Hi, I'd like us to do a small motorized camera jib for people who film alone: wedding shooters, product and travel filmmakers. They carry their gear themselves and want a smooth rising or sideways move from an ordinary tripod. We'd sell it through camera dealers, about 1,000 a year, so a dealer's workshop should be able to open and repair it with normal tools. Aim for a build cost under €700, because the shelf price can't go much above €1,800.

It has to carry 5 kg, head included, through 500 mm of camera travel, and it has to lift that even when the owner has left the counterweights at home. Top swing speed is 10 degrees a second, and it should also creep through a full stroke in two minutes. The camera must stay level during the move. The move itself can be set by hand anywhere from straight up and down to flat sideways. If power fails, the camera mustn't drop. Packed, it goes into a space of 800 x 200 x 220 mm in a case, and I want 4.5 kg without batteries or counterweights. Setting up takes no tools.

It screws onto a 3/8"-16 tripod stud and gives the camera or head a 3/8"-16 screw standing 5.5 mm proud. Power comes from two LP-E6 camera packs (56.8 x 38.4 x 21 mm, 7.2 V each) or a mains adapter with a 5.5 x 2.1 mm plug. People control it from a phone or on the unit, and it fires the shutter through a 2.5 mm jack. It's used outdoors in dry weather.

# The design

**What 5 kg without counterweights asks**

The travel sets the arm. With a swing of 40 degrees either way, 500 mm needs a radius of 389 mm. I take 392 mm, which gives 2 x 392 x sin 40° = 504 mm.

At that radius the payload turns the arm with 49 N x 0.392 m = 19.2 N m. The camera mount (0.60 kg) adds 2.3 and the extended bars about 1.2. If the drive housing (about 1.19 kg) hangs 450 mm behind the pivot, it takes off 5.3, and the tubes with their tail blocks take off about 3.8. That leaves about 14 N m. Drag of 1.2 and speeding up with 0.5 bring it to 15.7, so the drive is rated at 16 N m, with 24 for short peaks.

**Two parallelograms that fold up**

A rigid arm of this reach would be 703 + 320 = 1,023 mm long when packed, against 800 allowed. So the front half telescopes by 320 mm. It does so by hand, because a second motor would add cost and mass and would run cables along the arm.

A single beam would need a powered head to keep the camera level. Two parallel arms, 70 mm apart, do it with bearings only. The nose link stays upright, and so does the housing, which forms the rear link. At the bumpers, 42 degrees, a main boss still clears the other tube by 70 x cos 42° - 28 - 16 = 8 mm. Level, a finger fits between the tubes, 38 mm apart, and between the tail blocks, 30 mm apart. At the bumpers these gaps close to 20 and 12 mm, and the tubes have slid 70 x sin 42° = 47 mm along each other. So a flexible guard must cover them all, from the bosses to the tail, and be tried with a test finger.

The drive could sit at the centre pivot, but the arm would then lose its 5.3 N m of balance and the load would rise to about 19 N m. It goes to the tail. All wiring stays at the housing.

**A reducer for 16 N m**

A NEMA 17 stepper gives about 0.30 N m at 1.2 A. One belt stage and two spur stages give 60/20 x 102/17 x 93/14 = 119.6:1. At 90% efficiency that is 32 N m at rest. Ten degrees a second is 200 rpm at the motor, where I expect about 26 N m.

Belts throughout would be quieter. But 16 N m at the last wheel's 37.2 mm radius is 430 N, and a 6 mm belt of 2 mm pitch bears about 26 N. The belt therefore takes only the first stage, where it pulls about 22 N, and 33 at the 24 N m peak. So it is 9 mm wide, which bears 26 x 9 / 6 = 39 N. The longer hubs of its pulleys reach past the board, the wheel's through a hole and the motor's at a cut-out corner. A self-locking worm would hold without power, but at 40% efficiency the same ratio gives only 14 N m.

The last gear is a 42CrMo4 steel sector, 12 mm wide. At module 0.8 its teeth bend with 430 / (12 x 0.8 x 0.41) = 109 MPa. Both pinions are case-hardened. The second wheel is hard-anodised 7075, which weighs about a third of a steel one. Its teeth carry 94 N and bend with 94 / (8 x 0.5 x 0.45) = 52 MPa; their wear against the hard pinion is to be tested. The output shaft runs in two 6803 bearings 37 mm apart. With the arm at 40 degrees the tube pulls on it with 16 / (0.07 x cos 40°) = 298 N, 29.5 mm outside the front one. That loads this bearing with 298 x 66.5 / 37 = 536 N, and with about 560 N once the sector's tooth force is added, against a static capacity near 0.9 kN. The lower tail pivot has two such bearings side by side. They take the same pull but hardly any tilting, which is left to the tube's stiffness. A magnet on the output shaft lets a sensor read the arm's own angle, so no homing run is needed.

**Locking the telescope by hand**

Each 20 mm square bar runs in an acetal collar at the mouth of a 32 mm square tube and on two acetal shoes at its tail. Fully out, 98 mm of bar remains inside collar and tube.

At 40 degrees the payload, 83 mm ahead of the nose pivots, pulls one bar with 49 x 83 / (70 x cos 40°) = 76 N, plus 31 N down the slope. With the weight of mount and bar it is about 120 N, or 150 N when the camera mount is slid 30 mm forward. A cam lever presses two disc springs with about 500 N and pinches the slot's ledges between a washer and the shoes. Two rubbing faces at a mean friction of 0.27 hold 270 N. The washer also meets the slot's ends, which are the stops.

**Tilting the whole swing plane**

With the arm raised and laid over sideways, the load turns the mounting angle with 14 x sin 40° = 9 N m. A hand gives about 2 N m on an M8 knob, which draws with about 1,250 N. A flat friction face at 18 mm radius would hold 0.16 x 1,250 x 0.018 = 3.6 N m and slip. A 12 degree cone divides that by sin 12° and holds 17 N m. A pin in a groove stops the movement at 0 and 90 degrees.

The camera rod lies on the same axis. It turns in a slit clamp to level the camera, and turns the platform over for packing.

**Power, and losing it**

The two packs in series give 14.4 V. They slide onto a plate behind the housing, under hoods and over latches, and a short lead runs to the same socket that takes the adapter. One board carries the radio, stepper driver, angle sensor and isolated shutter output. The aluminium shell would block the radio, so it has an acrylic window over the aerial.

There is no brake. When supply fails, a relay shorts the motor's windings, and an unbalanced arm should sink slowly onto a rubber bumper.

**Made by the thousand, without moulds**

Moulds and casting dies would have to be paid back over a thousand sets a year, so the structure is milled and turned from 6061-T6. The tubes and bars are sawn extrusions. Both tubes are the same piece, the lower one with its slot down, and so are both bars.

The shells have 2 mm walls and deep pockets with 4.2 mm corners that a cutter can reach. The front shell's bearing seats and dowel holes are cut in one set-up, because they set the gear distances. The telescope's collars and shoes are acetal, milled from stock. Motor, belt, pulleys, bearings, springs and display are bought.

**Putting it together and opening it again**

The foot, upright and tilt axle come first, then the centre link and the lower arm. The drive is built into the front shell. Two long dowels lead the motor plate before the journals enter its bearings. The motor slides in slots to tension the belt.

The rear shell, with board and display, comes off with four screws once the hoods and the battery plate are removed. Its motor leads are long enough to lay it beside the drive. The sector's dowel holes are reamed through sector and output shaft together, so these two are replaced as a pair. The upper arm, nose and camera mount go on last.

**Check against the brief**

- 5 kg without counterweights: met by calculation, 15.7 N m against 16 rated, with the drag knob at the lower tail pivot set to 1.2 N m. Fully tightened, it gives 6 N m, and a full payload then needs a counterweight. Without one, the tripod bears these 14 N m and, with the camera up to 113 mm ahead of the nose pivots, 49 N x 0.113 m = 5.5 more. That shifts the weight of jib and camera by 19.5 N m / 100 N = 0.2 m and could tip it, so an empty bag comes with the jib, to be filled to 5 kg and hung below. The manual asks for feet at least 0.7 m apart. The line between two of them then lies 0.7 x 0.29 = 0.2 m from the middle, and (100 + 49) N x 0.2 m = 30 N m stand against the 19.5. The tripod bears about 15 kg, which its rating must allow. Many ordinary tripods are rated for less: may we ask the buyer's customers for a stronger one? Tilting play at the lower tail pivot is to be tested. A 3/8"-16 socket under the housing takes a counterweight; 2.5 kg there leave about 3 N m.
- Travel: met, 504 mm.
- Speed: 10 degrees a second is met by calculation. Smoothness at two minutes a stroke, 13 rpm at the motor, is to be tested.
- Camera level, plane from upright to flat: the plane is met, 0 to 90 degrees, holding 17 N m against 9. The camera stays level only if the rod's slit clamp holds too. Slid 40 mm to the side, 5 kg turn it with 49 N x 0.04 m = 2 N m, and its grip has to be worked out.
- Power failure: missed. The arm sinks instead of holding, which is the price of an efficient reducer. A spring-applied brake on the first shaft must hold it, with 0.7 N m: twice the 14 / 39.9 = 0.35 that the camera asks, and enough for the 19 - 3 = 16 N m the other way if the camera comes off before the counterweight. The first shaft ends 3 mm from the rear shell, so the housing must grow deeper for the brake; the packed width leaves at least 200 - 171 = 29 mm. Nobody should have to pull the plug to stop the drive, so the power button works a latch that cuts the whole supply, without the controller. Until there is a brake, the arm sinks then too.
- Packed size: met, 703 x 171 x 190 mm with the flexible battery lead folded away.
- Mass: missed. The parts add up to about 5.2 kg against 4.5. The tubes with their blocks and the housing are the heaviest, but also the balance: 100 g off the housing adds 0.44 N m, and 0.3 is spare. Would the buyer accept 5.2 kg, plus brake, guard and the empty bag?
- No tools for setting up: met, with levers and knobs.
- Tripod, camera, adapter and shutter connections: met, with 3/8"-16 at both ends, the camera screw 5.5 mm proud, a 5.5 x 2.1 mm socket and a 2.5 mm jack. The battery blades' positions are to be checked on real packs.
- Control from a phone or on the unit: to be tested. The radio, a display and two buttons are there.
- Dealer repair with normal tools: met for opening, with hexagon keys and a cross-head screwdriver. The drive's bearings are bonded in, so changing them is to be tested.
- Dry outdoor use: to be tested. The tube slots are open, so grit can get in.
- Build cost under €700: not costed. The hand telescope, the shared tubes and bars, the bought drive parts and the absence of moulds serve it. Before release, all parts, their assembly and the dies for the two extrusions must be priced.

**Still open**

- Keeping fingers out of the tubes' gaps: missed. The guard's cut and fixing have to be worked out, so that it follows the 47 mm and takes no more than the 0.3 N m that the drive has spare.
- For the brake, its make, its current and its place on the first shaft have to be worked out.
- The model that follows has no guard, brake or bag yet. All three hold up its release; the mass and the tripod's rating wait for the buyer.

design.py (build123d, millimetres) builds the pieces and their assembly, and ends with product, the parts list, where each made piece names the folder of its shop programs. Part 1 of 3:

FILE: design.py
"""Motorized telescoping camera jib, closed, with its platform turned over for packing.

x runs along the tubes from the main pivots to the drive housing, y along the pivots, z up from the tripod face.
"""

import math

from build123d import *


# ---------------------------------------------------------------- layout
AXIS_Y, AXIS_Z = 76, 120  # common axis of the mounting angle and the camera rod
SPACING = 70  # between the two pivots of each link
UPPER_Z, LOWER_Z = AXIS_Z + SPACING / 2, AXIS_Z - SPACING / 2
TAIL_X, NOSE_X = 450, -72
TRAVEL, SWING, TILT = 320, 42, 90  # the swing ends on its bumpers; the controller keeps within 40: 2 x (72 + 320) x sin 40 = 504 mm at the camera
FIT = 0.03  # comes off a shaft that slides into a reamed hole
DOWEL_GRIP = 0.02  # comes off the reamer where a bought m6 dowel is pressed in
DOWEL_PLAY, DOWEL_FLOAT = 0.03, 0.5  # the second of two dowels stands in a slot: its play across, and the length of the straight flanks
BOND = 0.02  # play of a seat that takes retaining compound
SLIP, END_FLOAT = 0.01, 0.3  # a gearbox shaft is g6 in its bearings, and this much shorter than their distance

# ---------------------------------------------------------------- threads
INCH_D, INCH_PITCH = 9.525, 25.4 / 16  # 3/8"-16 UNC, the tripod and camera thread of ISO 1222
PITCH = {3: 0.5, 4: 0.7, 5: 0.8, 6: 1, 8: 1.25, 14: 2, INCH_D: INCH_PITCH}
CORE = {3: 2.5, 4: 3.3, 5: 4.2, 6: 5, 8: 6.8, 14: 12, INCH_D: 8}
CLEAR = {3: 3.4, 4: 4.5, 5: 5.5, 6: 6.6, 8: 9}
COUNTERBORE = {3: 6, 4: 7.5, 5: 9.5}
COUNTERSINK = {3: 6.8, 4: 9, 5: 11.3}
RUN_OUT = 2  # pitches of core hole under a blind thread

# ---------------------------------------------------------------- ball bearings: bore, outside, width, outside of the inner ring
MAIN_BEARING = (20, 32, 7, 23.8)  # 6804
NOSE_BEARING = (17, 30, 7, 21.2)  # 6903
TAIL_BEARING = (17, 26, 5, 19.9)  # 6803
PINION_BEARING = (8, 19, 6, 11.5)  # 698
SMALL_BEARING = (8, 16, 5, 10.6)  # 688
FIRST_BEARING = (6, 13, 5, 8.2)  # 686
BEARING_PLAY = 0.03  # between the rings, on the diameter
DISC_SPRING = (20, 10.2, 0.8)  # DIN 2093 B 20: 1.35 high when free, 748 N at 0.94

# ---------------------------------------------------------------- foot and upright
FOOT_D, FOOT_H, FOOT_WELL_D, FOOT_WELL_Z = 60, 24, 52, 14
FOOT_SEAT_D, FOOT_MOAT, CLIP_ROOM_D = 30, 6.5, 30
NUT_D, NUT_SPIGOT_D, NUT_Z, NUT_THREAD_DEPTH, CLIP_Z = 18, 14, 0.5, 12, 3.7
FOOT_KNOB_Z, FOOT_KNOB_H, FOOT_SET_Z, LEVEL_D, LEVEL_H = 24.5, 12.5, 28, 10, 6
UPRIGHT_X, UPRIGHT_T, REBATE = 45, 14, 2
FOOT_SCREWS = [(y, z) for y in (-13, 13) for z in (7.5, 17.5)]
UPRIGHT_BEVEL, UPRIGHT_HEEL = 11, 8
UPRIGHT_POCKET, UPRIGHT_POCKET_Z, UPRIGHT_POCKET_DEPTH = (34, 68), 61, 11

# ---------------------------------------------------------------- mounting angle
BARREL_D, SLEEVE_X0, SLEEVE_X1, WEB_H = 44, -39, 12, 24
# 2 N m on the knob draw the greased cone with 1250 N, which holds 17 N m; 5 kg without counterweights turn it with 9 at most.
JOURNAL_D, JOURNAL_FIT, AXLE_L = 22, 0.1, 63  # the fit leaves room for the anodising
CONE_D, CONE_L, CONE_ANGLE, CONE_GAP, BARREL_GAP = 39, 14, 12, 0.6, 0.3  # the clamp is a cone
DOWEL_R, STOP_R, STOP_D, STOP_SEAT, STOP_GROOVE, STOP_DEPTH, AXLE_BORE, AXLE_BORE_L = 17.5, 13.3, 4, 6, 5, 4, 26, 26
AXLE_DOWEL, AXLE_DOWEL_DEPTH, AXLE_DOWEL_LEAD_IN = (5, 12), 6.5, 0.3  # the pin, and its hole and slot in the upright
SLEEVE_SCREWS = (-28, -13, 2)
THRUST_WASHER, THRUST_SUNK, TILT_KNOB_BOSS = (38, JOURNAL_D, 1.5), 1.2, 20
TILT_KNOB_X, TILT_KNOB_D, TILT_KNOB_L, TILT_KNOB_BORE, TILT_KNOB_FUNNEL, TILT_KNOB_GROOVES = -41, 42, 32, 21, 2, (11, 21.5)
THRUST_X = SLEEVE_X0 + THRUST_SUNK - THRUST_WASHER[2]

# ---------------------------------------------------------------- centre link and main bosses
LINK_D, LINK_Y0, LINK_Y1, LINK_HUB_D, LINK_HUB_Y, LINK_RECESS_D = 70, 30, 42, 42, 53, 58
MAIN_BEARING_Y, SPACER_L, MAIN_KEEPER_R = 33, 4, 19
MAIN_SEAT_Y = MAIN_BEARING_Y + 2 * MAIN_BEARING[2] + SPACER_L
MAIN_KEEPER_ANGLES, LINK_LAND_D, LINK_RELIEF_Y = (0, 120, 240), 45, 38
BOSS_D, BOSS_Y0, BOSS_Y1, BOSS_EAR, BOSS_SCREW_X, BOSS_SEAT = 56, -12, 29.5, 40, 8, 22.5
BOSS_PILOT, BOSS_BORE, BOSS_BORE_Y, RELIEF_D, RELIEF_HUB_D, RELIEF_DEPTH = 1.3, 14, 32, 51, 26, 9.5
REST_D, REST_L, REST_R = 9, 14, 23
CAP_D = 30

# ---------------------------------------------------------------- tubes, bars and their locks
TUBE, TUBE_R, TUBE_X0, TUBE_X1 = 32, 3.5, -21, 432
TUBE_IN_W, TUBE_IN_R, ROOF_Z, FLOOR_Z, RIB_W = 29, 1.5, 11.5, -14.5, 8
TUBE_IN_H, TUBE_IN_Z = ROOF_Z - FLOOR_Z, (ROOF_Z + FLOOR_Z) / 2
TUBE_SEAT, BAR_SEAT, SEAT_FIT = 31.4, 19.6, 0.08  # the extrusions are milled to size under the bosses and blocks
SLOT_W, LEDGE_W, LEDGE_Z, STUD_X = 19, 23, 13.5, 355
PLUG_D, PLUG_STEM_D = 18, 6
COLLAR_L, COLLAR_EDGE, TONGUE_X = 9, 1, 8
BAR, BAR_R, BAR_X1, BAR_CAP_T = 20, 2, 388, 2.5
BAR_IN_W, BAR_IN_H = 17, 9.6
TICK_PITCH, TICK_W, TICK_DEPTH, TICK_LS = 10, 0.7, 0.3, (6.5, 4)  # read at the collar's mouth; every fifth is long
RECESS_X0, RECESS_X1, RECESS_W, RECESS_DEPTH, RECESS_R = -55, 334, 11, 4, 2
BAR_HOLE_X, BAR_HOLE_D = -22, 5
SLIDE = 0.3  # play of acetal on an extruded face
SHOE_X, SHOE_L, PEGS, PEG_D, PEG_L = 362.5, 47, (-17, 0, 17), 8, 4
STUD_D, STUD_TOP, EYE_D, PIN_D, PIN_Z = 10, 33, 15, 5, 27
CAM_R, CAM_CENTRE = 7.2, (-0.2, -0.8)  # closed, the cam stands 14 degrees past its dead centre; at 120 degrees it has let go by 1 mm
WASHER_TOP = PIN_Z + CAM_CENTRE[1] - CAM_R
LOCK_SPRING_H, LOCK_RIM, LOCK_PITCH = 1.1, 1.2, 0.75
LOCK_SPRING_Z, STUD_SHOULDER = LEDGE_Z + LOCK_RIM, BAR / 2 + 0.6
LEVER_W, LEVER_L, LEVER_SLOPE, LEVER_NOTCH_X, PADDLE_W, PADDLE_X, PADDLE_T, PADDLE_R = 24, 40, 27, 11, 44, 23, 5.5, 5

# ---------------------------------------------------------------- tail blocks and tension knob
BLOCK, BLOCK_X0, BLOCK_Y0, BLOCK_Y1, BLOCK_EDGE, BLOCK_SCREW_XS = 40, 400, -20, 22, 1.5, (409, 425)
SOCKET, SOCKET_R = TUBE + 0.5, TUBE_R
OUTPUT_Y0, CROSS_Y, CROSS_SEAT, CROSS_D, CROSS_L = -9, 4, 13.5, 6, 10
UPPER_CORES, LOWER_CORES, CORE_DEPTH, CORE_ANGLES = (14.2, 8), (15, 7), 33, (45, 135, 225, 270, 315)  # holes that save weight: radius of their circle, diameter
DRAG_BORE, DRAG_BORE_Y, TENSION_HOLLOW = 13, 10, (43, 6.5)
DRAG_SET_Y, DRAG_JOURNAL_Y, DRAG_TIP_Y, DRAG_FLAT, SPRING_SEAT_Y, SPRING_SEAT_D, SPRING_GUIDE_D = 3, -2, -19, (-0.5, 7.5), -5, 20.5, 10
# As drawn the springs press two friction washers with 140 N, for 1.2 N m of drag. A turn further the knob meets the shaft's shoulder, at 700 N and 6 N m.
SPRING_COUNT, SPRING_H = 4, 1.29
FRICTION_D, FRICTION_Y, HEAD_WASHER, DRAG_HEAD_T = 36, 21, (30.5, 26.7, 1), 2.5
TENSION_D, TENSION_Y0, TENSION_Y1, TENSION_FLOOR_Y, TENSION_THREAD = 48, -26.5, -17.5, -15.5, 11
TENSION_HUB_Y = SPRING_SEAT_Y - SPRING_COUNT * SPRING_H
DRAG_STOP_Y = TENSION_HUB_Y + PITCH[8]

# ---------------------------------------------------------------- nose and camera mount
NOSE_BOSS_D, NOSE_BOSS_Y0, NOSE_BOSS_Y1, NOSE_EAR, NOSE_SCREW_X, NOSE_SEAT = 33, -6.5, 21.5, 21, 5.25, 14.5
NOSE_LINK_W, NOSE_Y0, NOSE_Y1, NOSE_HUB_D, NOSE_HUB_Y, NOSE_KEEPER_R = 44, 24, 35, 38, 40, 18
NOSE_SEAT_Y = NOSE_Y0 + 2 * NOSE_BEARING[2]
NOSE_KEEPER_ANGLES = (0, 90, 180, 270)
ARM_X, ARM_T, ARM_H, ARM_Y0, ARM_Y1, ARM_EDGE, ARM_SCREW_Z, CLAMP_Y, SLIT, WING = -12, 20, 26, 33.5, 98, 0.6, 6.5, 91.5, 1.5, 32
ROD_D, ROD_FRONT, ROD_BACK, ROD_SLIDE = 18, 19, 73, 30
ROD_BORE, ROD_SOLID, ROD_FIT, NOTCH_H = 12, 12, 0.06, 10  # the fit leaves room for the hard anodising, which runs dry in the clamp
TIP_D, TIP_COLLAR, TIP_CONE, TIP_THREAD, TIP_SHANK = 20.5, 2, 4, 14, 12
POST_CORE, POST_CORE_Z, CAMERA_HOLLOW = 16, -33, (54, 4.5)
POST_X, POST_D, POST_BORE, POST_TOP, POST_FLOOR, POST_NOTCH, POST_SCREW_Y = -117, 30, 22, 70, 13, 7.5, 9.5
PLATFORM_Z, PLATFORM_T, PLATFORM_L, PLATFORM_W, PLATFORM_R, PLATFORM_X = -54, 6, 136, 50, 12, -38
TRAY_L, TRAY_W, TRAY_R, TRAY_Z, CAMERA_SLIDE, CAMERA_SLOT, COUNTERSLOT_W, COUNTERSLOT_DEPTH = 112, 34, 16, 3.5, 80, 6.4, 10.5, 1.5
HUB_D, HUB_T, HUB_SPIGOT_D, CAMERA_KNOB_D, CAMERA_KNOB_T, KNOB_SCREW_R, KNOB_SCREW_ANGLES = 30, 4, 12, 59, 7, 11, (100, 220, 340)
STUD_PROUD = 5.5  # the camera screw stands this far out of the platform, ISO 1222

# ---------------------------------------------------------------- housing, with x and z from the middle between the tail pivots
CASE_X0, CASE_X1, CASE_H, CASE_BACK_R, CASE_FRONT_CORNER, CASE_BACK_CORNER, WALL = -41, 68, 132, 220, 13, 28, 2
CASE_Y0, SEAM_Y, CASE_Y1, LIP_T, LIP_H, CASE_EDGE = 24, 59, 95, 1, 2, 0.6
POCKET_R = 4.2  # inside corners of the deep pockets
DECK_Y, LUG_Y, PLATE_Y0, PLATE_Y1, MOTOR_Y, BOARD_Y, BOARD_T = 32, 43.5, 64, 70.5, 67, 89.6, 1.6
DRIVE_BEARING_Y, DRAG_HUB_Y, HUB_WALL = DECK_Y - TAIL_BEARING[2], DECK_Y + TAIL_BEARING[2], 2.5
PILLARS, GUIDES, PILLAR_D, PLATE_FOOT, GUIDE_PIN = [(-18.5, 59.5), (33, 59), (-34, -42), (61, -1)], [(-34, -33), (60.5, 8)], 9.5, 8, (4, 24)
GUIDE_LEAD_IN = 0.8
CASE_SCREWS, CASE_BOSS_D = [(-32, 57), (51, 53), (-32, -57), (39, -59)], 9.5
WEIGHT_Y, WEIGHT_BOSS_W, WEIGHT_THREAD = 34, 18, 10  # a socket for a counterweight under the lower tail pivot
BOARD_SCREWS, BOARD_BOSS_D, BATTERY_BOSS_Y = [(-22, 41), (22, 50), (-22, -40), (22, -40)], 7, BOARD_Y + 1
DISPLAY_AT, DISPLAY_SIZE, BEZEL = (11, 82.5), (28, 9), 1.2
DISPLAY_MODULE, DISPLAY_SHIFT = (38, 12, 3), -2  # the 0.91 inch OLED module, midway between the two buttons' flanges
AERIAL_AT, AERIAL_SIZE, AERIAL_T = (8, 68), (58, 10), 1
BUTTON_Y, POWER_X, POWER_D, MODE_X, MODE_D = 83, -14, 5, 34, 9
GUIDE_AT, GUIDE_D = (POWER_X, 77.2), 3.5
DC_Y, DC_Z, DC_HOLE, JACK_Y, JACK_Z, JACK_HOLE = 81.5, 30, 9.5, 85.5, 6, 6
JACK_BORE, JACK_NOSE_D, JACK_NOSE_L = 2.6, 5, 2  # for a 2.5 mm plug; the nose reaches through the wall, so that the plug goes right home
# Bevelled dishes round the power button and its light, and round the two sockets: middle, length and width of the floor
POWER_DISH, SOCKET_DISHES = ((POWER_X, 81.5), 13.5, 8.5), [((75.5, DC_Z), 26, 14), ((79.5, JACK_Z), 20, 11)]
DISH_DEPTH, DISH_BEVEL = 0.8, 0.6
SWITCH_Z, SWITCH_TIP, SWITCH_TRAVEL = 55.9, 3.85, 0.25
SOCKET_X, MOTOR_SOCKET_AT, DISPLAY_SOCKET_AT = CASE_X0 + WALL + 0.3, (-6, -38), (17.5, 37)
DC_LEGS, DC_LEG = [(13.7, 0, 90), (7.7, 0, 90), (10.7, -4.7, 0)], (3, 1)  # slots for the DC socket's tags, from its mouth: place and turn, size

# ---------------------------------------------------------------- battery plate
BATTERY_X, BATTERY_W, BATTERY_H, BATTERY_T, BATTERY_R = 14, 80, 118, 13, 6
PACK_L, PACK_W, PACK_H, PACK_PLAY = 56.8, 38.4, 21, 0.3  # Canon LP-E6
BAY_ZS, BAY_W, BAY_X, BAY_Y, BAY_R = (-28, 28), PACK_W + 2 * PACK_PLAY, -10, 101, 1.5
LATCH_X, LATCH_W, LATCH_GAP, BARB_H, BARB_LAND, BARB_RAMP = 16, 12, 3, 2, 1.5, 30  # 9 N press the barb down, at a strain of 0.8%
BARB_X = BAY_X + PACK_L + PACK_PLAY
HOOD_W, HOOD_T, HOOD_X0, HOOD_X1, HOOD_BACK_X, HOOD_SCREWS = 20, 2, -25.5, 14, BAY_X - 1.5, [(-21.5, -5), (-21.5, 5)]
BATTERY_SCREWS = [(x, side * z) for x, z in ((4, 22), (42, 13.5)) for side in (-1, 1)]
CONTACTS, CONTACT_D, BLADE = [(BAY_X + 4, z + side * 12) for z in BAY_ZS for side in (-1, 1)], 3, (6, 0.8, 4)  # for the pack's outer slots
LEAD_D, LEAD_GROOVE, LEAD_Z, CHANNEL_W, CHANNEL_DEPTH = 3.5, 3.2, 5, 13, 3.5

# ---------------------------------------------------------------- drive
# A belt from the motor, then two spur stages: 60 / 20 x 102 / 17 x 93 / 14 = 119.6 : 1. A gear is its module, teeth and shift.
FIRST_PINION, SECOND_WHEEL, SECOND_PINION, SECTOR = (0.5, 17, 0), (0.5, 102, 0), (0.8, 14, 0.4), (0.8, 93, -0.4)
PRESSURE_ANGLE, BACKLASH = 20, 0.02  # each gear's teeth are this much thinner: under 0.1 degree of play at the arm
SECOND_WHEEL_BACKLASH = 0.05  # its teeth leave room for their hard anodising
OUTPUT_AT, DRAG_AT, SECTOR_ANGLE, FIRST_ANGLE = (0, SPACING / 2), (0, -SPACING / 2), -105, 33  # the angles lead on to the second and the first shaft
SECTOR_TEETH, SECTOR_Y, SECTOR_BORE, SECTOR_WINDOW = 27, (33, 45), 20, (25, 12, 22)  # the window: radius, width, half its angle
FLANGE_D, FLANGE_T, FLANGE_HOLES_R, FLANGE_SCREWS, FLANGE_DOWELS, FLANGE_DOWEL = 32, 5, 13, (60, 120, 240, 300), (0, 180), (3, 12)
MAGNET, MAGNET_Y, MAGNET_SUNK, MAGNET_POST_D = (6, 2.5), 83, 1.5, 10
BUMPER, BUMPER_T, BUMPER_R = 10, 4, 30.5
SECOND_WHEEL_Y, SECOND_SEAT_D, SECOND_HUB_D, SECOND_HUB_L, SECOND_WINDOWS = (47, 55), 9, 18, 7, (16, 11, 6)  # the windows: radius of their circle, diameter, count
FIRST_BEARING_Y, FIRST_SPACER, FLAT = 56, (8, 6.1, 2.5), 0.5
FIRST_STEP = FIRST_BEARING[2] + FIRST_SPACER[2]
MOTOR_X, MOTOR_SIDE, MOTOR_L, MOTOR_HOLES, MOTOR_PILOT, MOTOR_SHAFT, MOTOR_FLAT = 37, 42.3, 40, 31, 22, 24, 15  # NEMA 17
MOTOR_SLIDE = 1.5  # up or down in its slots, which takes up 2.5 mm of belt either way
MOTOR_TEETH, FIRST_WHEEL_TEETH, BELT_LENGTH, BELT_W = 20, 60, 180, 9
PULLEY_Y, PULLEY_L, PULLEY_FACE = FIRST_BEARING_Y + 2 * FIRST_STEP, 19, 10
# GT2: pitch, the belt's land inside and its back outside the pitch line, half a belt tooth; a groove's depth, mouth, floor and radius
BELT_PITCH, BELT_LAND, BELT_BACK, BELT_TOOTH, GROOVE = 2, 0.25, 0.38, [(0.22, 0.7), (0.48, 0.47), (0.66, 0)], (0.75, 1.3, 1.12, 0.5)

UP, DOWN = (Align.CENTER, Align.CENTER, Align.MIN), (Align.CENTER, Align.CENTER, Align.MAX)
X, Y, Z = Vector(1, 0, 0), Vector(0, 1, 0), Vector(0, 0, 1)


# ================================================================ features
def facing(x, y, z, way):
    """A place whose z points along way: the mouth of a hole, or the seat of a screw."""
    return Plane((x, y, z), z_dir=way).location


def side(y):
    """The upright plane across the pivots at y; its sketch axes are x and z, and it looks toward -y."""
    return Plane.XZ.offset(-y)


def polar(r, angle, about=(0, 0)):
    return about[0] + r * math.cos(math.radians(angle)), about[1] + r * math.sin(math.radians(angle))


def nearest(shapes, *points):
    return [min(shapes, key=lambda s: math.dist(tuple(s.center())[: len(p)], p)) for p in points]


def turned(*outline):
    """Revolves a half section about z. A corner is (diameter, z), with a third number for a chamfer (positive) or a radius (negative)."""
    with BuildSketch(Plane.XZ) as half:
        Polygon(*[(p[0] / 2, p[1]) for p in outline], align=None)
        for d, z, edge in (p for p in outline if len(p) == 3):
            (chamfer if edge > 0 else fillet)(nearest(half.vertices(), (d / 2, z)), abs(edge))
    revolve(half.sketch, axis=Axis.Z)


def bore(d, depth, lead_in=0):
    Cylinder(d / 2, depth, align=DOWN, mode=Mode.SUBTRACT)
    if lead_in:
        Cone(d / 2, d / 2 + lead_in, lead_in, align=DOWN, mode=Mode.SUBTRACT)


def tapped(d, depth):
    bore(d, depth)
    bore(CORE[d], depth + RUN_OUT * PITCH[d])


def counterbored(d, depth, sunk):
    bore(CLEAR[d], depth)
    bore(COUNTERBORE[d], sunk)


def countersunk(d, depth, head=None):
    head = head or COUNTERSINK[d]
    bore(CLEAR[d], depth, (head - CLEAR[d]) / 2)


def dowel_slot(mouth, d, depth, lead_in):
    """Holds a dowel across, and leaves it free along the x of the mouth's plane, which lies in line with the other dowel."""
    with BuildSketch(mouth.offset(-lead_in)) as slot:
        SlotCenterToCenter(DOWEL_FLOAT, d + DOWEL_PLAY)
    extrude(slot.sketch, amount=lead_in - depth, mode=Mode.SUBTRACT)
    extrude(slot.sketch, amount=lead_in, taper=-45, mode=Mode.SUBTRACT)


def ring(outside, inside, thickness):
    with BuildPart() as part:
        with BuildSketch():
            Circle(outside / 2)
            Circle(inside / 2, mode=Mode.SUBTRACT)
        extrude(amount=thickness)
    return part.part


# ================================================================ foot and mounting angle
def make_foot():
    with BuildPart() as foot:
        with BuildSketch() as plan:
            Circle(FOOT_D / 2)
            Rectangle(UPRIGHT_X + REBATE, BARREL_D, align=(Align.MIN, Align.CENTER))
            fillet(nearest(plan.vertices(), (20, BARREL_D / 2), (20, -BARREL_D / 2)), 8)
        extrude(amount=FOOT_H)
        with Locations((0, 0, FOOT_H)):
            bore(FOOT_WELL_D, FOOT_H - FOOT_WELL_Z)
        with BuildSketch(Plane.XY.offset(FOOT_WELL_Z)):  # moat round the nut's seat
            Circle(FOOT_WELL_D / 2)
            Circle(FOOT_SEAT_D / 2, mode=Mode.SUBTRACT)
        extrude(amount=-FOOT_MOAT, mode=Mode.SUBTRACT)
        with Locations((0, 0, FOOT_WELL_Z)):
            bore(NUT_D, FOOT_WELL_Z, 0.5)
        with Locations(facing(0, 0, 0, -Z)):
            bore(CLIP_ROOM_D, 5)  # room for the circlip
        with Locations(*[facing(UPRIGHT_X + REBATE, y, z, X) for y, z in FOOT_SCREWS]):
            tapped(4, 10)
    return foot.part


def tripod_nut_blank():
    body, spigot, top = NUT_D - 0.05, NUT_SPIGOT_D - FIT, FOOT_KNOB_Z + FOOT_KNOB_H - LEVEL_H - 0.2
    with BuildPart() as nut:
        turned((0, NUT_Z), (body, NUT_Z, 0.4), (body, CLIP_Z - 0.05), (17, CLIP_Z - 0.05), (17, CLIP_Z + 1.25), (body, CLIP_Z + 1.25), (body, FOOT_WELL_Z),
               (26, FOOT_WELL_Z), (26, FOOT_WELL_Z + 3), (17, FOOT_WELL_Z + 3), (17, FOOT_KNOB_Z), (spigot, FOOT_KNOB_Z), (spigot, top, 0.5), (0, top))
        with Locations(facing(0, 0, NUT_Z, -Z)):
            tapped(INCH_D, NUT_THREAD_DEPTH)  # 3/8"-16 tripod socket
    return nut.part


def make_tripod_nut():
    with BuildPart() as nut:
        add(tripod_nut_blank())
        with Locations((0, NUT_SPIGOT_D / 2 - 1, FOOT_KNOB_Z + 1)):
            Box(12, 5, 10, align=(Align.CENTER, Align.MIN, Align.MIN), mode=Mode.SUBTRACT)  # flat for the set screw
    return nut.part


def foot_knob_blank():
    step = FOOT_KNOB_H - LEVEL_H
    with BuildPart() as knob:
        turned((NUT_SPIGOT_D, 0, 0.5), (FOOT_D, 0, 0.5), (FOOT_D, FOOT_KNOB_H, 1), (LEVEL_D + 0.1, FOOT_KNOB_H), (LEVEL_D + 0.1, step), (NUT_SPIGOT_D, step))
    return knob.part


def make_foot_knob():
    with BuildPart() as knob:
        add(foot_knob_blank())
        with BuildSketch():  # hollow underneath, but for a rib round the set screw
            Circle(FOOT_WELL_D / 2)
            Circle(NUT_SPIGOT_D / 2 + 4, mode=Mode.SUBTRACT)
            Rectangle(9, FOOT_D, align=(Align.CENTER, Align.MIN), mode=Mode.SUBTRACT)
            offset(amount=-POCKET_R)
            offset(amount=POCKET_R)
        extrude(amount=FOOT_KNOB_H - 3, mode=Mode.SUBTRACT)
        with Locations(facing(0, FOOT_D / 2, FOOT_SET_Z - FOOT_KNOB_Z, Y)):
            bore(CLEAR[4], 12)
            bore(4, FOOT_D / 2)
    return knob.part


def make_upright():
    r = BARREL_D / 2
    with BuildPart() as upright:
        with BuildSketch(Plane.YZ):
            Circle(r)
            Rectangle(BARREL_D, AXIS_Z, align=(Align.CENTER, Align.MAX))
        extrude(amount=UPRIGHT_T)
        with BuildSketch(Plane.XZ) as flank:
            Polygon((0, r), (0, FOOT_H - AXIS_Z), (REBATE, FOOT_H - AXIS_Z), (REBATE, -AXIS_Z), (UPRIGHT_T, -AXIS_Z), (UPRIGHT_T, r - UPRIGHT_BEVEL), (UPRIGHT_T - UPRIGHT_BEVEL - 1, r + 1), (0, r + 1), align=None)
            fillet(nearest(flank.vertices(), (UPRIGHT_T, -AXIS_Z)), UPRIGHT_HEEL)
        extrude(amount=BARREL_D, both=True, mode=Mode.INTERSECT)
        with BuildSketch(Plane.YZ):
            with Locations((0, UPRIGHT_POCKET_Z - AXIS_Z)):
                RectangleRounded(*UPRIGHT_POCKET, 8)
        extrude(amount=UPRIGHT_POCKET_DEPTH, mode=Mode.SUBTRACT)
        with Locations(facing(UPRIGHT_T, 0, 0, X)):
            bore(CLEAR[8], UPRIGHT_T)
        with Locations(*[facing(UPRIGHT_T, y, z - AXIS_Z, X) for y, z in FOOT_SCREWS]):
            counterbored(4, UPRIGHT_T, 4.5)
        with Locations(facing(0, -DOWEL_R, 0, -X)):  # one dowel places the axle, and both bear its torque
            bore(AXLE_DOWEL[0], AXLE_DOWEL_DEPTH, AXLE_DOWEL_LEAD_IN)
        dowel_slot(Plane((0, DOWEL_R, 0), x_dir=Y, z_dir=-X), AXLE_DOWEL[0], AXLE_DOWEL_DEPTH, AXLE_DOWEL_LEAD_IN)
    return upright.part


def cone_d(depth):
    """The clamp cone's diameter, so far inside the sleeve."""
    return CONE_D - 2 * depth * math.tan(math.radians(CONE_ANGLE))


def tilt_axle_blank():
    """Its z runs from the upright toward the nose."""
    mouth, journal = UPRIGHT_X - SLEEVE_X1, JOURNAL_D - JOURNAL_FIT
    with BuildPart() as axle:
        turned((AXLE_BORE, 0, 0.5), (BARREL_D, 0, 0.4), (BARREL_D, mouth - BARREL_GAP, 0.4), (cone_d(-BARREL_GAP), mouth - BARREL_GAP), (cone_d(CONE_L), mouth + CONE_L),
               (journal, mouth + CONE_L), (journal, AXLE_L, 0.8), (8, AXLE_L), (8, AXLE_BORE_L), (AXLE_BORE, AXLE_BORE_L))
    return axle.part


def make_tilt_axle():
    with BuildPart() as axle:
        add(tilt_axle_blank())
        with Locations(*[facing(0, y, 0, -Z) for y in (-DOWEL_R, DOWEL_R)]):
            bore(AXLE_DOWEL[0] - DOWEL_GRIP, AXLE_DOWEL[1] / 2)
        with Locations((STOP_R, 0, UPRIGHT_X - SLEEVE_X1 + CONE_L)):
            bore(STOP_D - DOWEL_GRIP, STOP_SEAT)
    return axle.part


def make_tilt_sleeve():
    foot, seat, short = LINK_Y1 - REBATE - AXIS_Y, CONE_L + CONE_GAP, math.degrees((STOP_GROOVE - STOP_D - 0.05) / 2 / STOP_R)
    with BuildPart() as sleeve:
        with BuildSketch(Plane.YZ.offset(SLEEVE_X0)) as section:
            Circle(BARREL_D / 2)
            Rectangle(-foot, WEB_H, align=(Align.MAX, Align.CENTER))
            fillet(nearest(section.vertices(), (-18, WEB_H / 2), (-18, -WEB_H / 2)), 8.5)
        extrude(amount=SLEEVE_X1 - SLEEVE_X0)
        with Locations(facing(SLEEVE_X1, 0, 0, X)):
            bore(JOURNAL_D, SLEEVE_X1 - SLEEVE_X0)
            Cone(cone_d(seat) / 2, CONE_D / 2, seat, align=DOWN, mode=Mode.SUBTRACT)
        with BuildSketch(Plane.YZ.offset(SLEEVE_X1 - seat)):  # the stop pin runs in this groove
            with BuildLine(mode=Mode.PRIVATE) as track:
                CenterArc((0, 0), STOP_R, 90 + short, TILT - 2 * short)
            SlotArc(track.edge(), STOP_GROOVE)
        extrude(amount=-STOP_DEPTH, mode=Mode.SUBTRACT)
        with Locations(facing(SLEEVE_X0, 0, 0, -X)):
            bore(THRUST_WASHER[0] + 0.2, THRUST_SUNK)
        with Locations(*[facing(x, foot, 0, -Y) for x in SLEEVE_SCREWS]):
            tapped(5, 13)
    return sleeve.part


TILT_KNOB_FLOOR = TILT_KNOB_X - POST_X - ROD_BACK - TIP_COLLAR - TIP_CONE - 0.9  # clear of the rod's tip when the knob is eased


def make_tilt_knob():
    d, boss, step, thrust = TILT_KNOB_D, JOURNAL_D - JOURNAL_FIT, THRUST_WASHER[0], TILT_KNOB_X - THRUST_X
    grooves = [p for z in TILT_KNOB_GROOVES for p in ((d, z - 0.5), (d - 1.2, z - 0.5), (d - 1.2, z + 0.5), (d, z + 0.5))]
    with BuildPart() as knob:  # diamond knurl; the bore takes the tip of the camera rod when the jib is closed
        turned((8, -TILT_KNOB_BOSS), (boss, -TILT_KNOB_BOSS, 0.8), (boss, thrust), (step, thrust), (step, 0), (d, 0, 1), *grooves, (d, TILT_KNOB_L, 2.5), (TILT_KNOB_BORE, TILT_KNOB_L, TILT_KNOB_FUNNEL),
               (TILT_KNOB_BORE, TILT_KNOB_FLOOR + TIP_CONE), (TILT_KNOB_BORE - 2 * TIP_CONE, TILT_KNOB_FLOOR), (8, TILT_KNOB_FLOOR))
    return knob.part


# ================================================================ centre link and main pivots
PIVOTS = (SPACING / 2, -SPACING / 2)


def make_centre_link():
    with BuildPart() as link:
        with BuildSketch(side(LINK_Y0)):
            SlotCenterToCenter(SPACING, LINK_D, rotation=90)
            Polygon((-LINK_D / 2, 28), (SLEEVE_X0, WEB_H / 2), (SLEEVE_X0, -WEB_H / 2), (-LINK_D / 2, -28), align=None)
        extrude(amount=LINK_Y0 - LINK_Y1)
        with Locations(*[facing(0, LINK_Y1, z, Y) for z in PIVOTS]):
            Cylinder(LINK_HUB_D / 2, LINK_HUB_Y - LINK_Y1, align=UP)
        with Locations((0, LINK_Y1, 0)):
            Box(2 * LINK_D, 2 * REBATE, WEB_H + 0.05, mode=Mode.SUBTRACT)  # groove for the sleeve
        for z in PIVOTS:
            with Locations(facing(0, LINK_Y0, z, -Y)):
                bore(LINK_RECESS_D, MAIN_BEARING_Y - LINK_Y0)
                bore(MAIN_BEARING[1] - 4, LINK_HUB_Y - LINK_Y0)
            with Locations(facing(0, MAIN_BEARING_Y, z, -Y)):
                bore(MAIN_BEARING[1], MAIN_SEAT_Y - MAIN_BEARING_Y, 0.3)
            with BuildSketch(side(LINK_RELIEF_Y)):  # relief behind the boss
                with Locations((0, z)):
                    Circle(LINK_RECESS_D / 2)
                    Circle(LINK_LAND_D / 2, mode=Mode.SUBTRACT)
            extrude(amount=LINK_RELIEF_Y - MAIN_BEARING_Y, mode=Mode.SUBTRACT)
            with Locations(*[facing(u, MAIN_BEARING_Y, v, -Y) for u, v in (polar(MAIN_KEEPER_R, a, (0, z)) for a in MAIN_KEEPER_ANGLES)]):
                tapped(4, 6)
        with Locations(*[facing(x, LINK_Y0, 0, -Y) for x in SLEEVE_SCREWS]):
            counterbored(5, LINK_Y1 - LINK_Y0, 5.5)
    return link.part


def boss_blank(d, y0, y1, bearing, bearing_y, seat_y):
    """A pivot boss as turned; its z is the product's y."""
    end = seat_y - 1.2
    with BuildPart() as boss:
        turned((0, y0), (d, y0, 0.4), (d, y1, 0.4), (bearing[3] - 0.3, y1), (bearing[3] - 0.3, bearing_y), (bearing[0], bearing_y), (bearing[0], end, 0.6), (0, end))
        with Locations((0, 0, end)):
            tapped(5, 12)
    return boss.part


def fork(held, across, ear, screw_x, seat):
    """Cuts a boss into two ears that lie on the milled seats of a square section, with two screws in each."""
    with Locations((0, 0, held / 2)):
        Box(80, across + SEAT_FIT, 40, align=DOWN, mode=Mode.SUBTRACT)
        with Locations((ear / 2 + 10, 0), (-ear / 2 - 10, 0)):
            Box(20, 80, 40, align=DOWN, mode=Mode.SUBTRACT)
    with Locations(*[facing(x, s * (seat + 10), 0, s * Y) for x in (-screw_x, screw_x) for s in (-1, 1)]):
        counterbored(4, seat + 10, 10)


def main_boss_blank():
    return boss_blank(BOSS_D, BOSS_Y0, BOSS_Y1, MAIN_BEARING, MAIN_BEARING_Y, MAIN_SEAT_Y)


def make_upper_boss():
    with BuildPart() as boss:
        add(main_boss_blank())
        fork(TUBE, TUBE_SEAT, BOSS_EAR, BOSS_SCREW_X, BOSS_SEAT)
        with Locations((0, 0, TUBE / 2)):
            Cylinder((PLUG_D - 0.15) / 2, BOSS_PILOT, align=DOWN)  # pilot in the tube's side
        with Locations(facing(0, 0, TUBE / 2 - BOSS_PILOT, -Z)):
            bore(BOSS_BORE, BOSS_BORE_Y - TUBE / 2 + BOSS_PILOT)
        with BuildSketch(Plane.XY.offset(BOSS_Y1)):
            Circle(RELIEF_D / 2)
            Circle(RELIEF_HUB_D / 2, mode=Mode.SUBTRACT)
        extrude(amount=-RELIEF_DEPTH, mode=Mode.SUBTRACT)
    return boss.part


def make_lower_boss():
    with BuildPart() as boss:
        add(make_upper_boss())
        with Locations(facing(0, REST_R, BOSS_Y0, -Z)):
            tapped(5, 8.5)
    return boss.part


def make_rest_pin():
    with BuildPart() as pin:
        turned((0, -7.5), (5, -7.5, 0.6), (5, -1.5), (3.9, -1.5), (3.9, 0), (REST_D, 0), (REST_D, REST_L, 0.5), (0, REST_L))
    return pin.part


def make_inner_spacer():
    return ring(MAIN_BEARING[3] - 0.3, MAIN_BEARING[0] + 0.1, SPACER_L)


def make_outer_spacer():
    return ring(MAIN_BEARING[1] - 0.1, MAIN_BEARING[1] - 4, SPACER_L)


def pivot_cap(bearing):
    """Clamps the inner rings on a boss; z = 0 bears on the ring."""
    with BuildPart() as cap:
        turned((0, -1), (bearing[0] - 0.05, -1, 0.3), (bearing[0] - 0.05, 0), (bearing[3] - 0.3, 0), (bearing[3] - 0.3, 2.3), (CAP_D, 2.3), (CAP_D, 5, 1), (0, 5))
        with Locations((0, 0, 5)):
            countersunk(5, 6)
    return cap.part


def make_main_cap():
    return pivot_cap(MAIN_BEARING)


# ================================================================ telescope
def tube_section():
    """The extrusion: a thick roof for the slot, and a rib on the floor where the screws bite."""
    with BuildSketch() as section:
        RectangleRounded(TUBE, TUBE, TUBE_R)
        with Locations((0, TUBE_IN_Z)):
            RectangleRounded(TUBE_IN_W, TUBE_IN_H, TUBE_IN_R, mode=Mode.SUBTRACT)
        with Locations((0, -ROOF_Z)):
            RectangleRounded(RIB_W, TUBE / 2 - ROOF_Z, 0.5, align=(Align.CENTER, Align.MAX))
    return section.sketch


def seats(across, x0, x1):
    """Mills the top and the bottom of an extrusion to size."""
    with Locations(*[((x0 + x1) / 2, 0, s * (across / 2 + 1)) for s in (-1, 1)]):
        Box(x1 - x0, TUBE, 2, mode=Mode.SUBTRACT)


TUBE_SEATS, BAR_SEATS = ((TUBE_X0, BOSS_EAR / 2 + 0.5), (BLOCK_X0 - 0.5, TUBE_X1)), (NOSE_X - NOSE_EAR / 2, NOSE_X + NOSE_EAR / 2 + 0.5)


def make_tube():
    """Around its main pivot. Both tubes are this piece; the lower one lies with its slot down."""
    with BuildPart() as tube:
        extrude(Plane.YZ.offset(TUBE_X0) * tube_section(), amount=TUBE_X1 - TUBE_X0)
        for ends in TUBE_SEATS:
            seats(TUBE_SEAT, *ends)
        for width, floor in ((LEDGE_W, LEDGE_Z), (SLOT_W, 0)):
            with BuildSketch(Plane.XY.offset(floor)):
                with Locations((STUD_X - TRAVEL / 2, 0)):
                    SlotCenterToCenter(TRAVEL, width)
            extrude(amount=TUBE, mode=Mode.SUBTRACT)
        with Locations(facing(0, TUBE / 2, 0, Y)):
            bore(PLUG_D, TUBE)
        with Locations(*[(x, 0, TUBE / 2) for x in (-BOSS_SCREW_X, BOSS_SCREW_X, *BLOCK_SCREW_XS)]):
            bore(4, TUBE)
    return tube.part


def make_collar():
    with BuildPart() as collar:
        with BuildSketch(Plane.YZ.offset(TUBE_X0)):
            RectangleRounded(TUBE, TUBE, TUBE_R)
            RectangleRounded(BAR + SLIDE, BAR + SLIDE, BAR_R + 0.1, mode=Mode.SUBTRACT)
        extrude(amount=-COLLAR_L)
        chamfer(collar.faces().sort_by(Axis.X)[0].outer_wire().edges(), COLLAR_EDGE)
        with BuildSketch(Plane.YZ.offset(TUBE_X0)):  # two tongues reach into the tube
            with Locations((0, TUBE_IN_Z)):
                RectangleRounded(TUBE_IN_W - SLIDE, TUBE_IN_H - SLIDE, TUBE_IN_R)
            Rectangle(BAR + SLIDE, TUBE, mode=Mode.SUBTRACT)
        extrude(amount=TONGUE_X - TUBE_X0)
        with Locations(facing(0, TUBE / 2, 0, Y)):
            bore(PLUG_STEM_D, TUBE)
    return collar.part


def make_plug():
    """Fills the hole in the tube's side; its barbed stem pins the collar."""
    barb, root, head = PLUG_STEM_D + 0.1, PLUG_STEM_D - 0.2, (TUBE - TUBE_IN_W) / 2
    with BuildPart() as plug:
        turned((0, -3.8), (root, -3.8), (barb, -3.3), (barb, -2.4), (root, -2.4), (root, -1.4), (barb, -1), (barb, 0), (PLUG_D - 0.1, 0), (PLUG_D - 0.1, head, 0.3), (0, head))
    return plug.part


TICKS = [(TUBE_X0 - COLLAR_L + out, TICK_LS[out % (5 * TICK_PITCH) > 0]) for out in range(0, TRAVEL + 1, TICK_PITCH)]


def bar_section():
    with BuildSketch() as section:
        RectangleRounded(BAR, BAR, BAR_R)
        RectangleRounded(BAR_IN_W, BAR_IN_H, 0.5, mode=Mode.SUBTRACT)
    return section.sketch


def make_bar():
    with BuildPart() as bar:
        extrude(Plane.YZ.offset(NOSE_X - NOSE_EAR / 2) * bar_section(), amount=BAR_X1 - NOSE_X + NOSE_EAR / 2)
        seats(BAR_SEAT, *BAR_SEATS)
        with BuildPart(mode=Mode.PRIVATE) as recess:
            with BuildSketch(Plane.XY.offset(BAR / 2 - RECESS_DEPTH)):
                with Locations(((RECESS_X0 + RECESS_X1) / 2, 0)):
                    SlotOverall(RECESS_X1 - RECESS_X0, RECESS_W)
            extrude(amount=RECESS_DEPTH)
            fillet(recess.edges().group_by(Axis.Z)[0], RECESS_R)
            with BuildSketch(Plane.XY.offset(BAR / 2 - RECESS_DEPTH)):
                for x, length in TICKS:
                    with Locations((x, 0)):
                        SlotOverall(length, TICK_W, rotation=90)
            extrude(amount=-TICK_DEPTH, taper=45)
        add([recess.part, mirror(recess.part, Plane.XY, mode=Mode.PRIVATE)], mode=Mode.SUBTRACT)
        with Locations(*[(NOSE_X + x, 0, BAR / 2) for x in (-NOSE_SCREW_X, NOSE_SCREW_X)]):
            bore(4, BAR)
        with Locations((STUD_X, 0, BAR / 2)):
            bore(8, BAR)
        with Locations(*[facing(SHOE_X + x, BAR / 2, 0, Y) for x in PEGS]):
            bore(PEG_D, BAR)
        with Locations(facing(BAR_HOLE_X, BAR / 2, 0, Y)):
            bore(BAR_HOLE_D, BAR)
    return bar.part


def make_shoe():
    """Glides in the tube beside the bar's tail, and the lock draws it against the roof; z = 0 lies on the bar."""
    with BuildPart() as shoe:
        with BuildSketch():
            with Locations((0, ROOF_Z)):
                RectangleRounded(SHOE_L, TUBE_IN_H - SLIDE, 2, align=(Align.CENTER, Align.MAX))
        extrude(amount=(BAR - TUBE_IN_W + 1.5 * SLIDE) / 2)
        chamfer(shoe.edges().group_by(Axis.Z)[0], 1)
        with Locations(*[(x, 0) for x in PEGS]):
            Cylinder((PEG_D - 0.05) / 2, PEG_L, align=UP)
        chamfer(shoe.edges().group_by(Axis.Z)[-1], 0.5)
    return shoe.part


def make_bar_cap():
    with BuildPart() as cap:
        with BuildSketch():
            RectangleRounded(BAR, BAR, BAR_R)
        extrude(amount=BAR_CAP_T)
    return cap.part


def lock_stud_blank():
    """Its fine thread sets the springs' force, by half turns, before the threadlocker cures."""
    seat = STUD_SHOULDER
    with BuildPart() as stud:
        turned((0, 0.5 - BAR / 2), (8, 0.5 - BAR / 2, 0.6), (8, seat - 1.5), (6.9, seat - 1.5), (6.9, seat), (STUD_D - FIT, seat), (STUD_D - FIT, STUD_TOP, 0.4), (0, STUD_TOP))
    return stud.part


def make_lock_stud():
    with BuildPart() as stud:
        add(lock_stud_blank())
        with Locations(facing(0, STUD_D, PIN_Z, Y)):
            bore(PIN_D - DOWEL_GRIP, 2 * STUD_D)
    return stud.part


def lock_eye_blank():
    with BuildPart() as eye:
        turned((STUD_D, WASHER_TOP + 1.3), (EYE_D, WASHER_TOP + 1.3), (EYE_D, STUD_TOP, 0.6), (STUD_D, STUD_TOP, 0.3))
    return eye.part


def make_lock_eye():
    with BuildPart() as eye:
        add(lock_eye_blank())
        with Locations(facing(0, EYE_D, PIN_Z, Y)):
            bore(PIN_D, 2 * EYE_D)
    return eye.part


def make_lock_washer():
    """Its boss runs in the tube's slot and stops at its ends; its rim grips the ledges."""
    boss, rim, under = SLOT_W - 0.1, LEDGE_W - 0.4, STUD_SHOULDER + 0.2
    with BuildPart() as washer:
        turned((STUD_D, under), (boss, under, 0.4), (boss, LEDGE_Z), (rim, LEDGE_Z), (rim, LOCK_SPRING_Z, 0.2), (STUD_D, LOCK_SPRING_Z, 0.3))
    return washer.part


def make_cam_washer():
    """Hardened; lies between the cam and the springs."""
    rim, under = LEDGE_W - 0.4, LOCK_SPRING_Z + 2 * LOCK_SPRING_H
    with BuildPart() as washer:
        turned((STUD_D + 0.2, under), (rim, under), (rim, WASHER_TOP, 0.3), (STUD_D + 0.2, WASHER_TOP))
    return washer.part

def make_lever():
    """Around its pin, closed: the paddle lies on the tube."""
    rest = TUBE / 2 - PIN_Z
    shoulder = polar(CAM_R, 90 - LEVER_SLOPE, CAM_CENTRE)
    knee = (shoulder[0] + (shoulder[1] - rest - PADDLE_T) / math.tan(math.radians(LEVER_SLOPE)), rest + PADDLE_T)
    with BuildPart() as lever:
        with BuildSketch(Plane.XZ) as flank:
            with Locations(CAM_CENTRE):
                Circle(CAM_R)
            Polygon(shoulder, (0, -3.5), (14.5, -3.5), (PADDLE_X + 2, rest), (LEVER_L, rest), (LEVER_L, knee[1]), knee, align=None)
            for corner, r in (((6.7, -3.5), 4.2), ((14.5, -3.5), 8), ((PADDLE_X + 2, rest), 4), ((LEVER_L, rest), 3), ((LEVER_L, knee[1]), 1.5), (knee, 12)):
                fillet(nearest(flank.vertices(), corner), r)
        extrude(amount=PADDLE_W, both=True)
        with BuildSketch() as plan:
            with Locations((LEVER_L / 2 - CAM_R, 0)):
                Rectangle(LEVER_L + 2, LEVER_W)
            with Locations(((PADDLE_X + LEVER_L) / 2, 0)):
                RectangleRounded(LEVER_L - PADDLE_X, PADDLE_W, PADDLE_R)
            with Locations((LEVER_NOTCH_X, 0)):
                Rectangle(LEVER_L, EYE_D + 0.2, align=(Align.MAX, Align.CENTER), mode=Mode.SUBTRACT)
            fillet(nearest(plan.vertices(), *[(x, s * w / 2) for x, w in ((LEVER_NOTCH_X, EYE_D), (PADDLE_X, LEVER_W)) for s in (-1, 1)]), 3.2)
        extrude(amount=20, both=True, mode=Mode.INTERSECT)
        with Locations(facing(0, LEVER_W / 2, 0, Y)):
            bore(PIN_D + 0.05, LEVER_W)
    return lever.part


# ================================================================ tail blocks
def block_body():
    """Around its tail pivot."""
    x0, x1 = BLOCK_X0 - TAIL_X, TUBE_X1 - TAIL_X
    with BuildPart() as block:
        with BuildSketch(side(BLOCK_Y0)):
            Circle(BLOCK / 2)
            Rectangle(-x0, BLOCK, align=(Align.MAX, Align.CENTER))
        extrude(amount=BLOCK_Y0 - BLOCK_Y1)
        chamfer(block.edges().filter_by(Axis.Y).group_by(Axis.X)[0], BLOCK_EDGE)
        chamfer(block.faces().sort_by(Axis.Y)[0].edges(), BLOCK_EDGE)
        with BuildSketch(Plane.YZ.offset(x0)):  # fits the tube's seats, and clears its sides and corners
            RectangleRounded(SOCKET, TUBE_SEAT + SEAT_FIT, SOCKET_R)
            with GridLocations(SOCKET - 2 * SOCKET_R, SOCKET - 2 * SOCKET_R, 2, 2):
                Circle(SOCKET_R)
        extrude(amount=x1 - x0, mode=Mode.SUBTRACT)
        with Locations(*[facing(x - TAIL_X, 0, s * BLOCK / 2, s * Z) for x in BLOCK_SCREW_XS for s in (-1, 1)]):
            countersunk(4, BLOCK / 2)
    return block.part


def make_upper_block():
    with BuildPart() as block:
        add(block_body())
        with Locations(facing(0, BLOCK_Y1, 0, Y)):
            bore(TAIL_BEARING[0], BLOCK_Y1 - OUTPUT_Y0 + 1, 0.5)
        with Locations(facing(BLOCK / 2, CROSS_Y, 0, X)):  # a shoulder screw pins the output shaft without play
            bore(CROSS_D, BLOCK / 2)
            bore(11, BLOCK / 2 - CROSS_SEAT)
        with Locations(*[facing(u, BLOCK_Y1, v, Y) for u, v in (polar(UPPER_CORES[0], a) for a in (*CORE_ANGLES, 90))]):
            bore(UPPER_CORES[1], CORE_DEPTH)
    return block.part


def make_lower_block():
    with BuildPart() as block:
        add(block_body())
        with Locations(facing(0, BLOCK_Y0, 0, -Y)):
            bore(TENSION_D + 2, TENSION_FLOOR_Y - BLOCK_Y0)
            bore(SPRING_SEAT_D, SPRING_SEAT_Y - BLOCK_Y0)  # seat of the disc springs
        with Locations(facing(0, BLOCK_Y1, 0, Y)):
            bore(FRICTION_D, BLOCK_Y1 - FRICTION_Y)
        with Locations(facing(0, FRICTION_Y, 0, Y)):
            bore(TAIL_BEARING[0] + 0.05, FRICTION_Y - SPRING_SEAT_Y, 0.5)
        with Locations(*[facing(u, TENSION_FLOOR_Y, v, -Y) for u, v in (polar(LOWER_CORES[0], a) for a in (*CORE_ANGLES, 0))]):
            bore(LOWER_CORES[1], CORE_DEPTH)
        with Locations((0, DRAG_SET_Y, BLOCK / 2)):
            bore(6, BLOCK / 2)
    return block.part


def drag_shaft_blank():
    """The lower tail pivot. The tension knob draws its head, and so pinches the front shell between two friction washers, past the bearings."""
    d, (head, pilot, washer) = TAIL_BEARING[0] - SLIP, HEAD_WASHER
    under, top = DRAG_HUB_Y + washer, DRAG_HUB_Y + washer + DRAG_HEAD_T
    with BuildPart() as shaft:
        turned((0, DRAG_TIP_Y), (8, DRAG_TIP_Y, 0.9), (8, DRAG_STOP_Y - 2), (6.3, DRAG_STOP_Y - 2), (6.3, DRAG_STOP_Y), (SPRING_GUIDE_D, DRAG_STOP_Y, 0.2), (SPRING_GUIDE_D, DRAG_JOURNAL_Y),
               (d, DRAG_JOURNAL_Y, 0.6), (d, DRAG_HUB_Y + END_FLOAT), (pilot - 0.2, DRAG_HUB_Y + END_FLOAT), (pilot - 0.2, under), (head, under), (head, top, 0.4),
               (DRAG_BORE, top), (DRAG_BORE, DRAG_BORE_Y), (0, DRAG_BORE_Y))
    return shaft.part


def make_drag_shaft():
    with BuildPart() as shaft:
        add(drag_shaft_blank())
        with Locations((TAIL_BEARING[0] / 2 - 1, 0, DRAG_FLAT[0])):
            Box(5, 20, DRAG_FLAT[1] - DRAG_FLAT[0], align=(Align.MIN, Align.CENTER, Align.MIN), mode=Mode.SUBTRACT)  # the set screw just touches this flat, so that the shaft can slide
    return shaft.part


def make_friction_washer():
    return ring(FRICTION_D - 0.2, 27, CASE_Y0 - FRICTION_Y)


def make_head_washer():
    return ring(*HEAD_WASHER)


def tension_knob_blank():
    """Its z is the product's y. The rim is straight knurled."""
    hub = DISC_SPRING[0]
    with BuildPart() as knob:
        turned((0, TENSION_Y0), (TENSION_D, TENSION_Y0, 0.8), (TENSION_D, TENSION_Y1, 0.5), (hub, TENSION_Y1), (hub, TENSION_HUB_Y), (0, TENSION_HUB_Y))
        with Locations((0, 0, TENSION_HUB_Y)):
            tapped(8, TENSION_THREAD)
    return knob.part


def hollow(outside, inside, z, depth):
    """A ring-shaped pocket from z that saves weight."""
    with BuildSketch(Plane.XY.offset(z)) as pocket:
        Circle(outside / 2)
        Circle(inside / 2, mode=Mode.SUBTRACT)
    extrude(pocket.sketch, amount=depth, mode=Mode.SUBTRACT)


def make_tension_knob():
    with BuildPart() as knob:
        add(tension_knob_blank())
        hollow(TENSION_HOLLOW[0], DISC_SPRING[0], TENSION_Y1, -TENSION_HOLLOW[1])
    return knob.part


# ================================================================ nose and camera mount
def nose_boss_blank():
    return boss_blank(NOSE_BOSS_D, NOSE_BOSS_Y0, NOSE_BOSS_Y1, NOSE_BEARING, NOSE_Y0, NOSE_SEAT_Y)


def make_nose_boss():
    with BuildPart() as boss:
        add(nose_boss_blank())
        fork(BAR, BAR_SEAT, NOSE_EAR, NOSE_SCREW_X, NOSE_SEAT)
    return boss.part


def make_nose_cap():
    return pivot_cap(NOSE_BEARING)


def make_nose_link():
    with BuildPart() as link:
        with BuildSketch(side(NOSE_Y0)):
            SlotCenterToCenter(SPACING, NOSE_LINK_W, rotation=90)
        extrude(amount=NOSE_Y0 - NOSE_Y1)
        with Locations(*[facing(0, NOSE_Y1, z, Y) for z in PIVOTS]):
            Cylinder(NOSE_HUB_D / 2, NOSE_HUB_Y - NOSE_Y1, align=UP)
        with Locations((0, NOSE_Y1, 0)):
            Box(2 * NOSE_LINK_W, 2 * (NOSE_Y1 - ARM_Y0), ARM_H + 0.05, mode=Mode.SUBTRACT)  # groove for the arm
        for z in PIVOTS:
            with Locations(facing(0, NOSE_Y0, z, -Y)):
                bore(NOSE_BEARING[1], NOSE_SEAT_Y - NOSE_Y0, 0.3)
                bore(NOSE_BEARING[1] - 4, NOSE_HUB_Y - NOSE_Y0)
            with Locations(*[facing(u, NOSE_Y0, v, -Y) for u, v in (polar(NOSE_KEEPER_R, a, (0, z)) for a in NOSE_KEEPER_ANGLES)]):
                tapped(4, 7.5)
        with Locations(*[facing(ARM_X, NOSE_Y0, z, -Y) for z in (-ARM_SCREW_Z, ARM_SCREW_Z)]):
            counterbored(5, NOSE_Y1 - NOSE_Y0, 5.5)
    return link.part


def make_nose_arm():
    with BuildPart() as arm:
        with Locations((0, (ARM_Y0 + ARM_Y1) / 2, 0)):
            Box(ARM_T, ARM_Y1 - ARM_Y0, ARM_H)
        fillet(arm.edges().filter_by(Axis.X).group_by(Axis.Y)[-1], 1.5)
        chamfer(arm.faces().filter_by(Plane.YZ).edges(), ARM_EDGE)
        with Locations(*[facing(s * ARM_T / 2, AXIS_Y, 0, s * X) for s in (-1, 1)]):
            bore(ROD_D, ARM_T, 0.5)
        with Locations((0, ARM_Y1, 0)):
            Box(2 * ARM_T, 2 * (ARM_Y1 - AXIS_Y), SLIT, mode=Mode.SUBTRACT)
        with Locations(facing(0, CLAMP_Y, -ARM_H / 2, -Z)):
            bore(CLEAR[5], ARM_H / 2)
            tapped(5, 21)
        with Locations(*[facing(0, ARM_Y0, z, -Y) for z in (-ARM_SCREW_Z, ARM_SCREW_Z)]):
            tapped(5, 13)
    return arm.part


ROD_THREAD, TIP_RELIEF = TIP_SHANK + 1.5 * PITCH[TIP_THREAD], 1.5 * PITCH[TIP_THREAD]


def rod_blank():
    """Around its crossing with the post; z points toward the nose arm."""
    with BuildPart() as rod:
        turned((0, -ROD_FRONT), (ROD_D - ROD_FIT, -ROD_FRONT, -5), (ROD_D - ROD_FIT, ROD_BACK, 0.5), (ROD_BORE, ROD_BACK), (ROD_BORE, ROD_SOLID), (0, ROD_SOLID))
        with Locations((0, 0, ROD_BACK)):
            bore(TIP_THREAD, ROD_THREAD)
    return rod.part


def make_rod():
    with BuildPart() as rod:
        add(rod_blank())
        with Locations(facing(0, ROD_D / 2, 0, Y)):
            bore(4, ROD_D)
    return rod.part


def make_rod_tip():
    """Its collar keeps the rod in the clamp; its cone finds the tilt knob's bore, and its rim glides there. z = 0 is the rod's end."""
    neck = TIP_THREAD - TIP_RELIEF
    with BuildPart() as tip:
        turned((0, -TIP_SHANK), (TIP_THREAD, -TIP_SHANK, 1.3), (TIP_THREAD, -TIP_RELIEF), (neck, -TIP_RELIEF), (neck, 0), (TIP_D, 0), (TIP_D, TIP_COLLAR),
               (TIP_D - 2 * TIP_CONE, TIP_COLLAR + TIP_CONE), (0, TIP_COLLAR + TIP_CONE))
    return tip.part


def post_blank():
    foot = PLATFORM_Z + PLATFORM_T
    with BuildPart() as post:
        turned((0, foot - 3), (8 - FIT, foot - 3, 0.5), (8 - FIT, foot), (POST_D, foot), (POST_D, POST_TOP, -2), (POST_BORE, POST_TOP, 0.8), (POST_BORE, POST_FLOOR),
               (POST_CORE, POST_FLOOR), (POST_CORE, POST_CORE_Z), (0, POST_CORE_Z))
    return post.part


def make_post():
    foot = PLATFORM_Z + PLATFORM_T
    with BuildPart() as post:
        add(post_blank())
        with Locations(facing(POST_D / 2, 0, 0, X)):
            bore(ROD_D, POST_D)
        with Locations(facing(0, -POST_D / 2, 0, -Y)):
            countersunk(4, POST_D / 2)
        with Locations((-POST_NOTCH, 0, foot)):  # the camera knob passes here
            Box(10, POST_D, 2 * NOTCH_H, align=(Align.MAX, Align.CENTER, Align.CENTER), mode=Mode.SUBTRACT)
        with Locations(*[facing(0, y, foot, -Z) for y in (-POST_SCREW_Y, POST_SCREW_Y)]):
            tapped(4, 11)
    return post.part
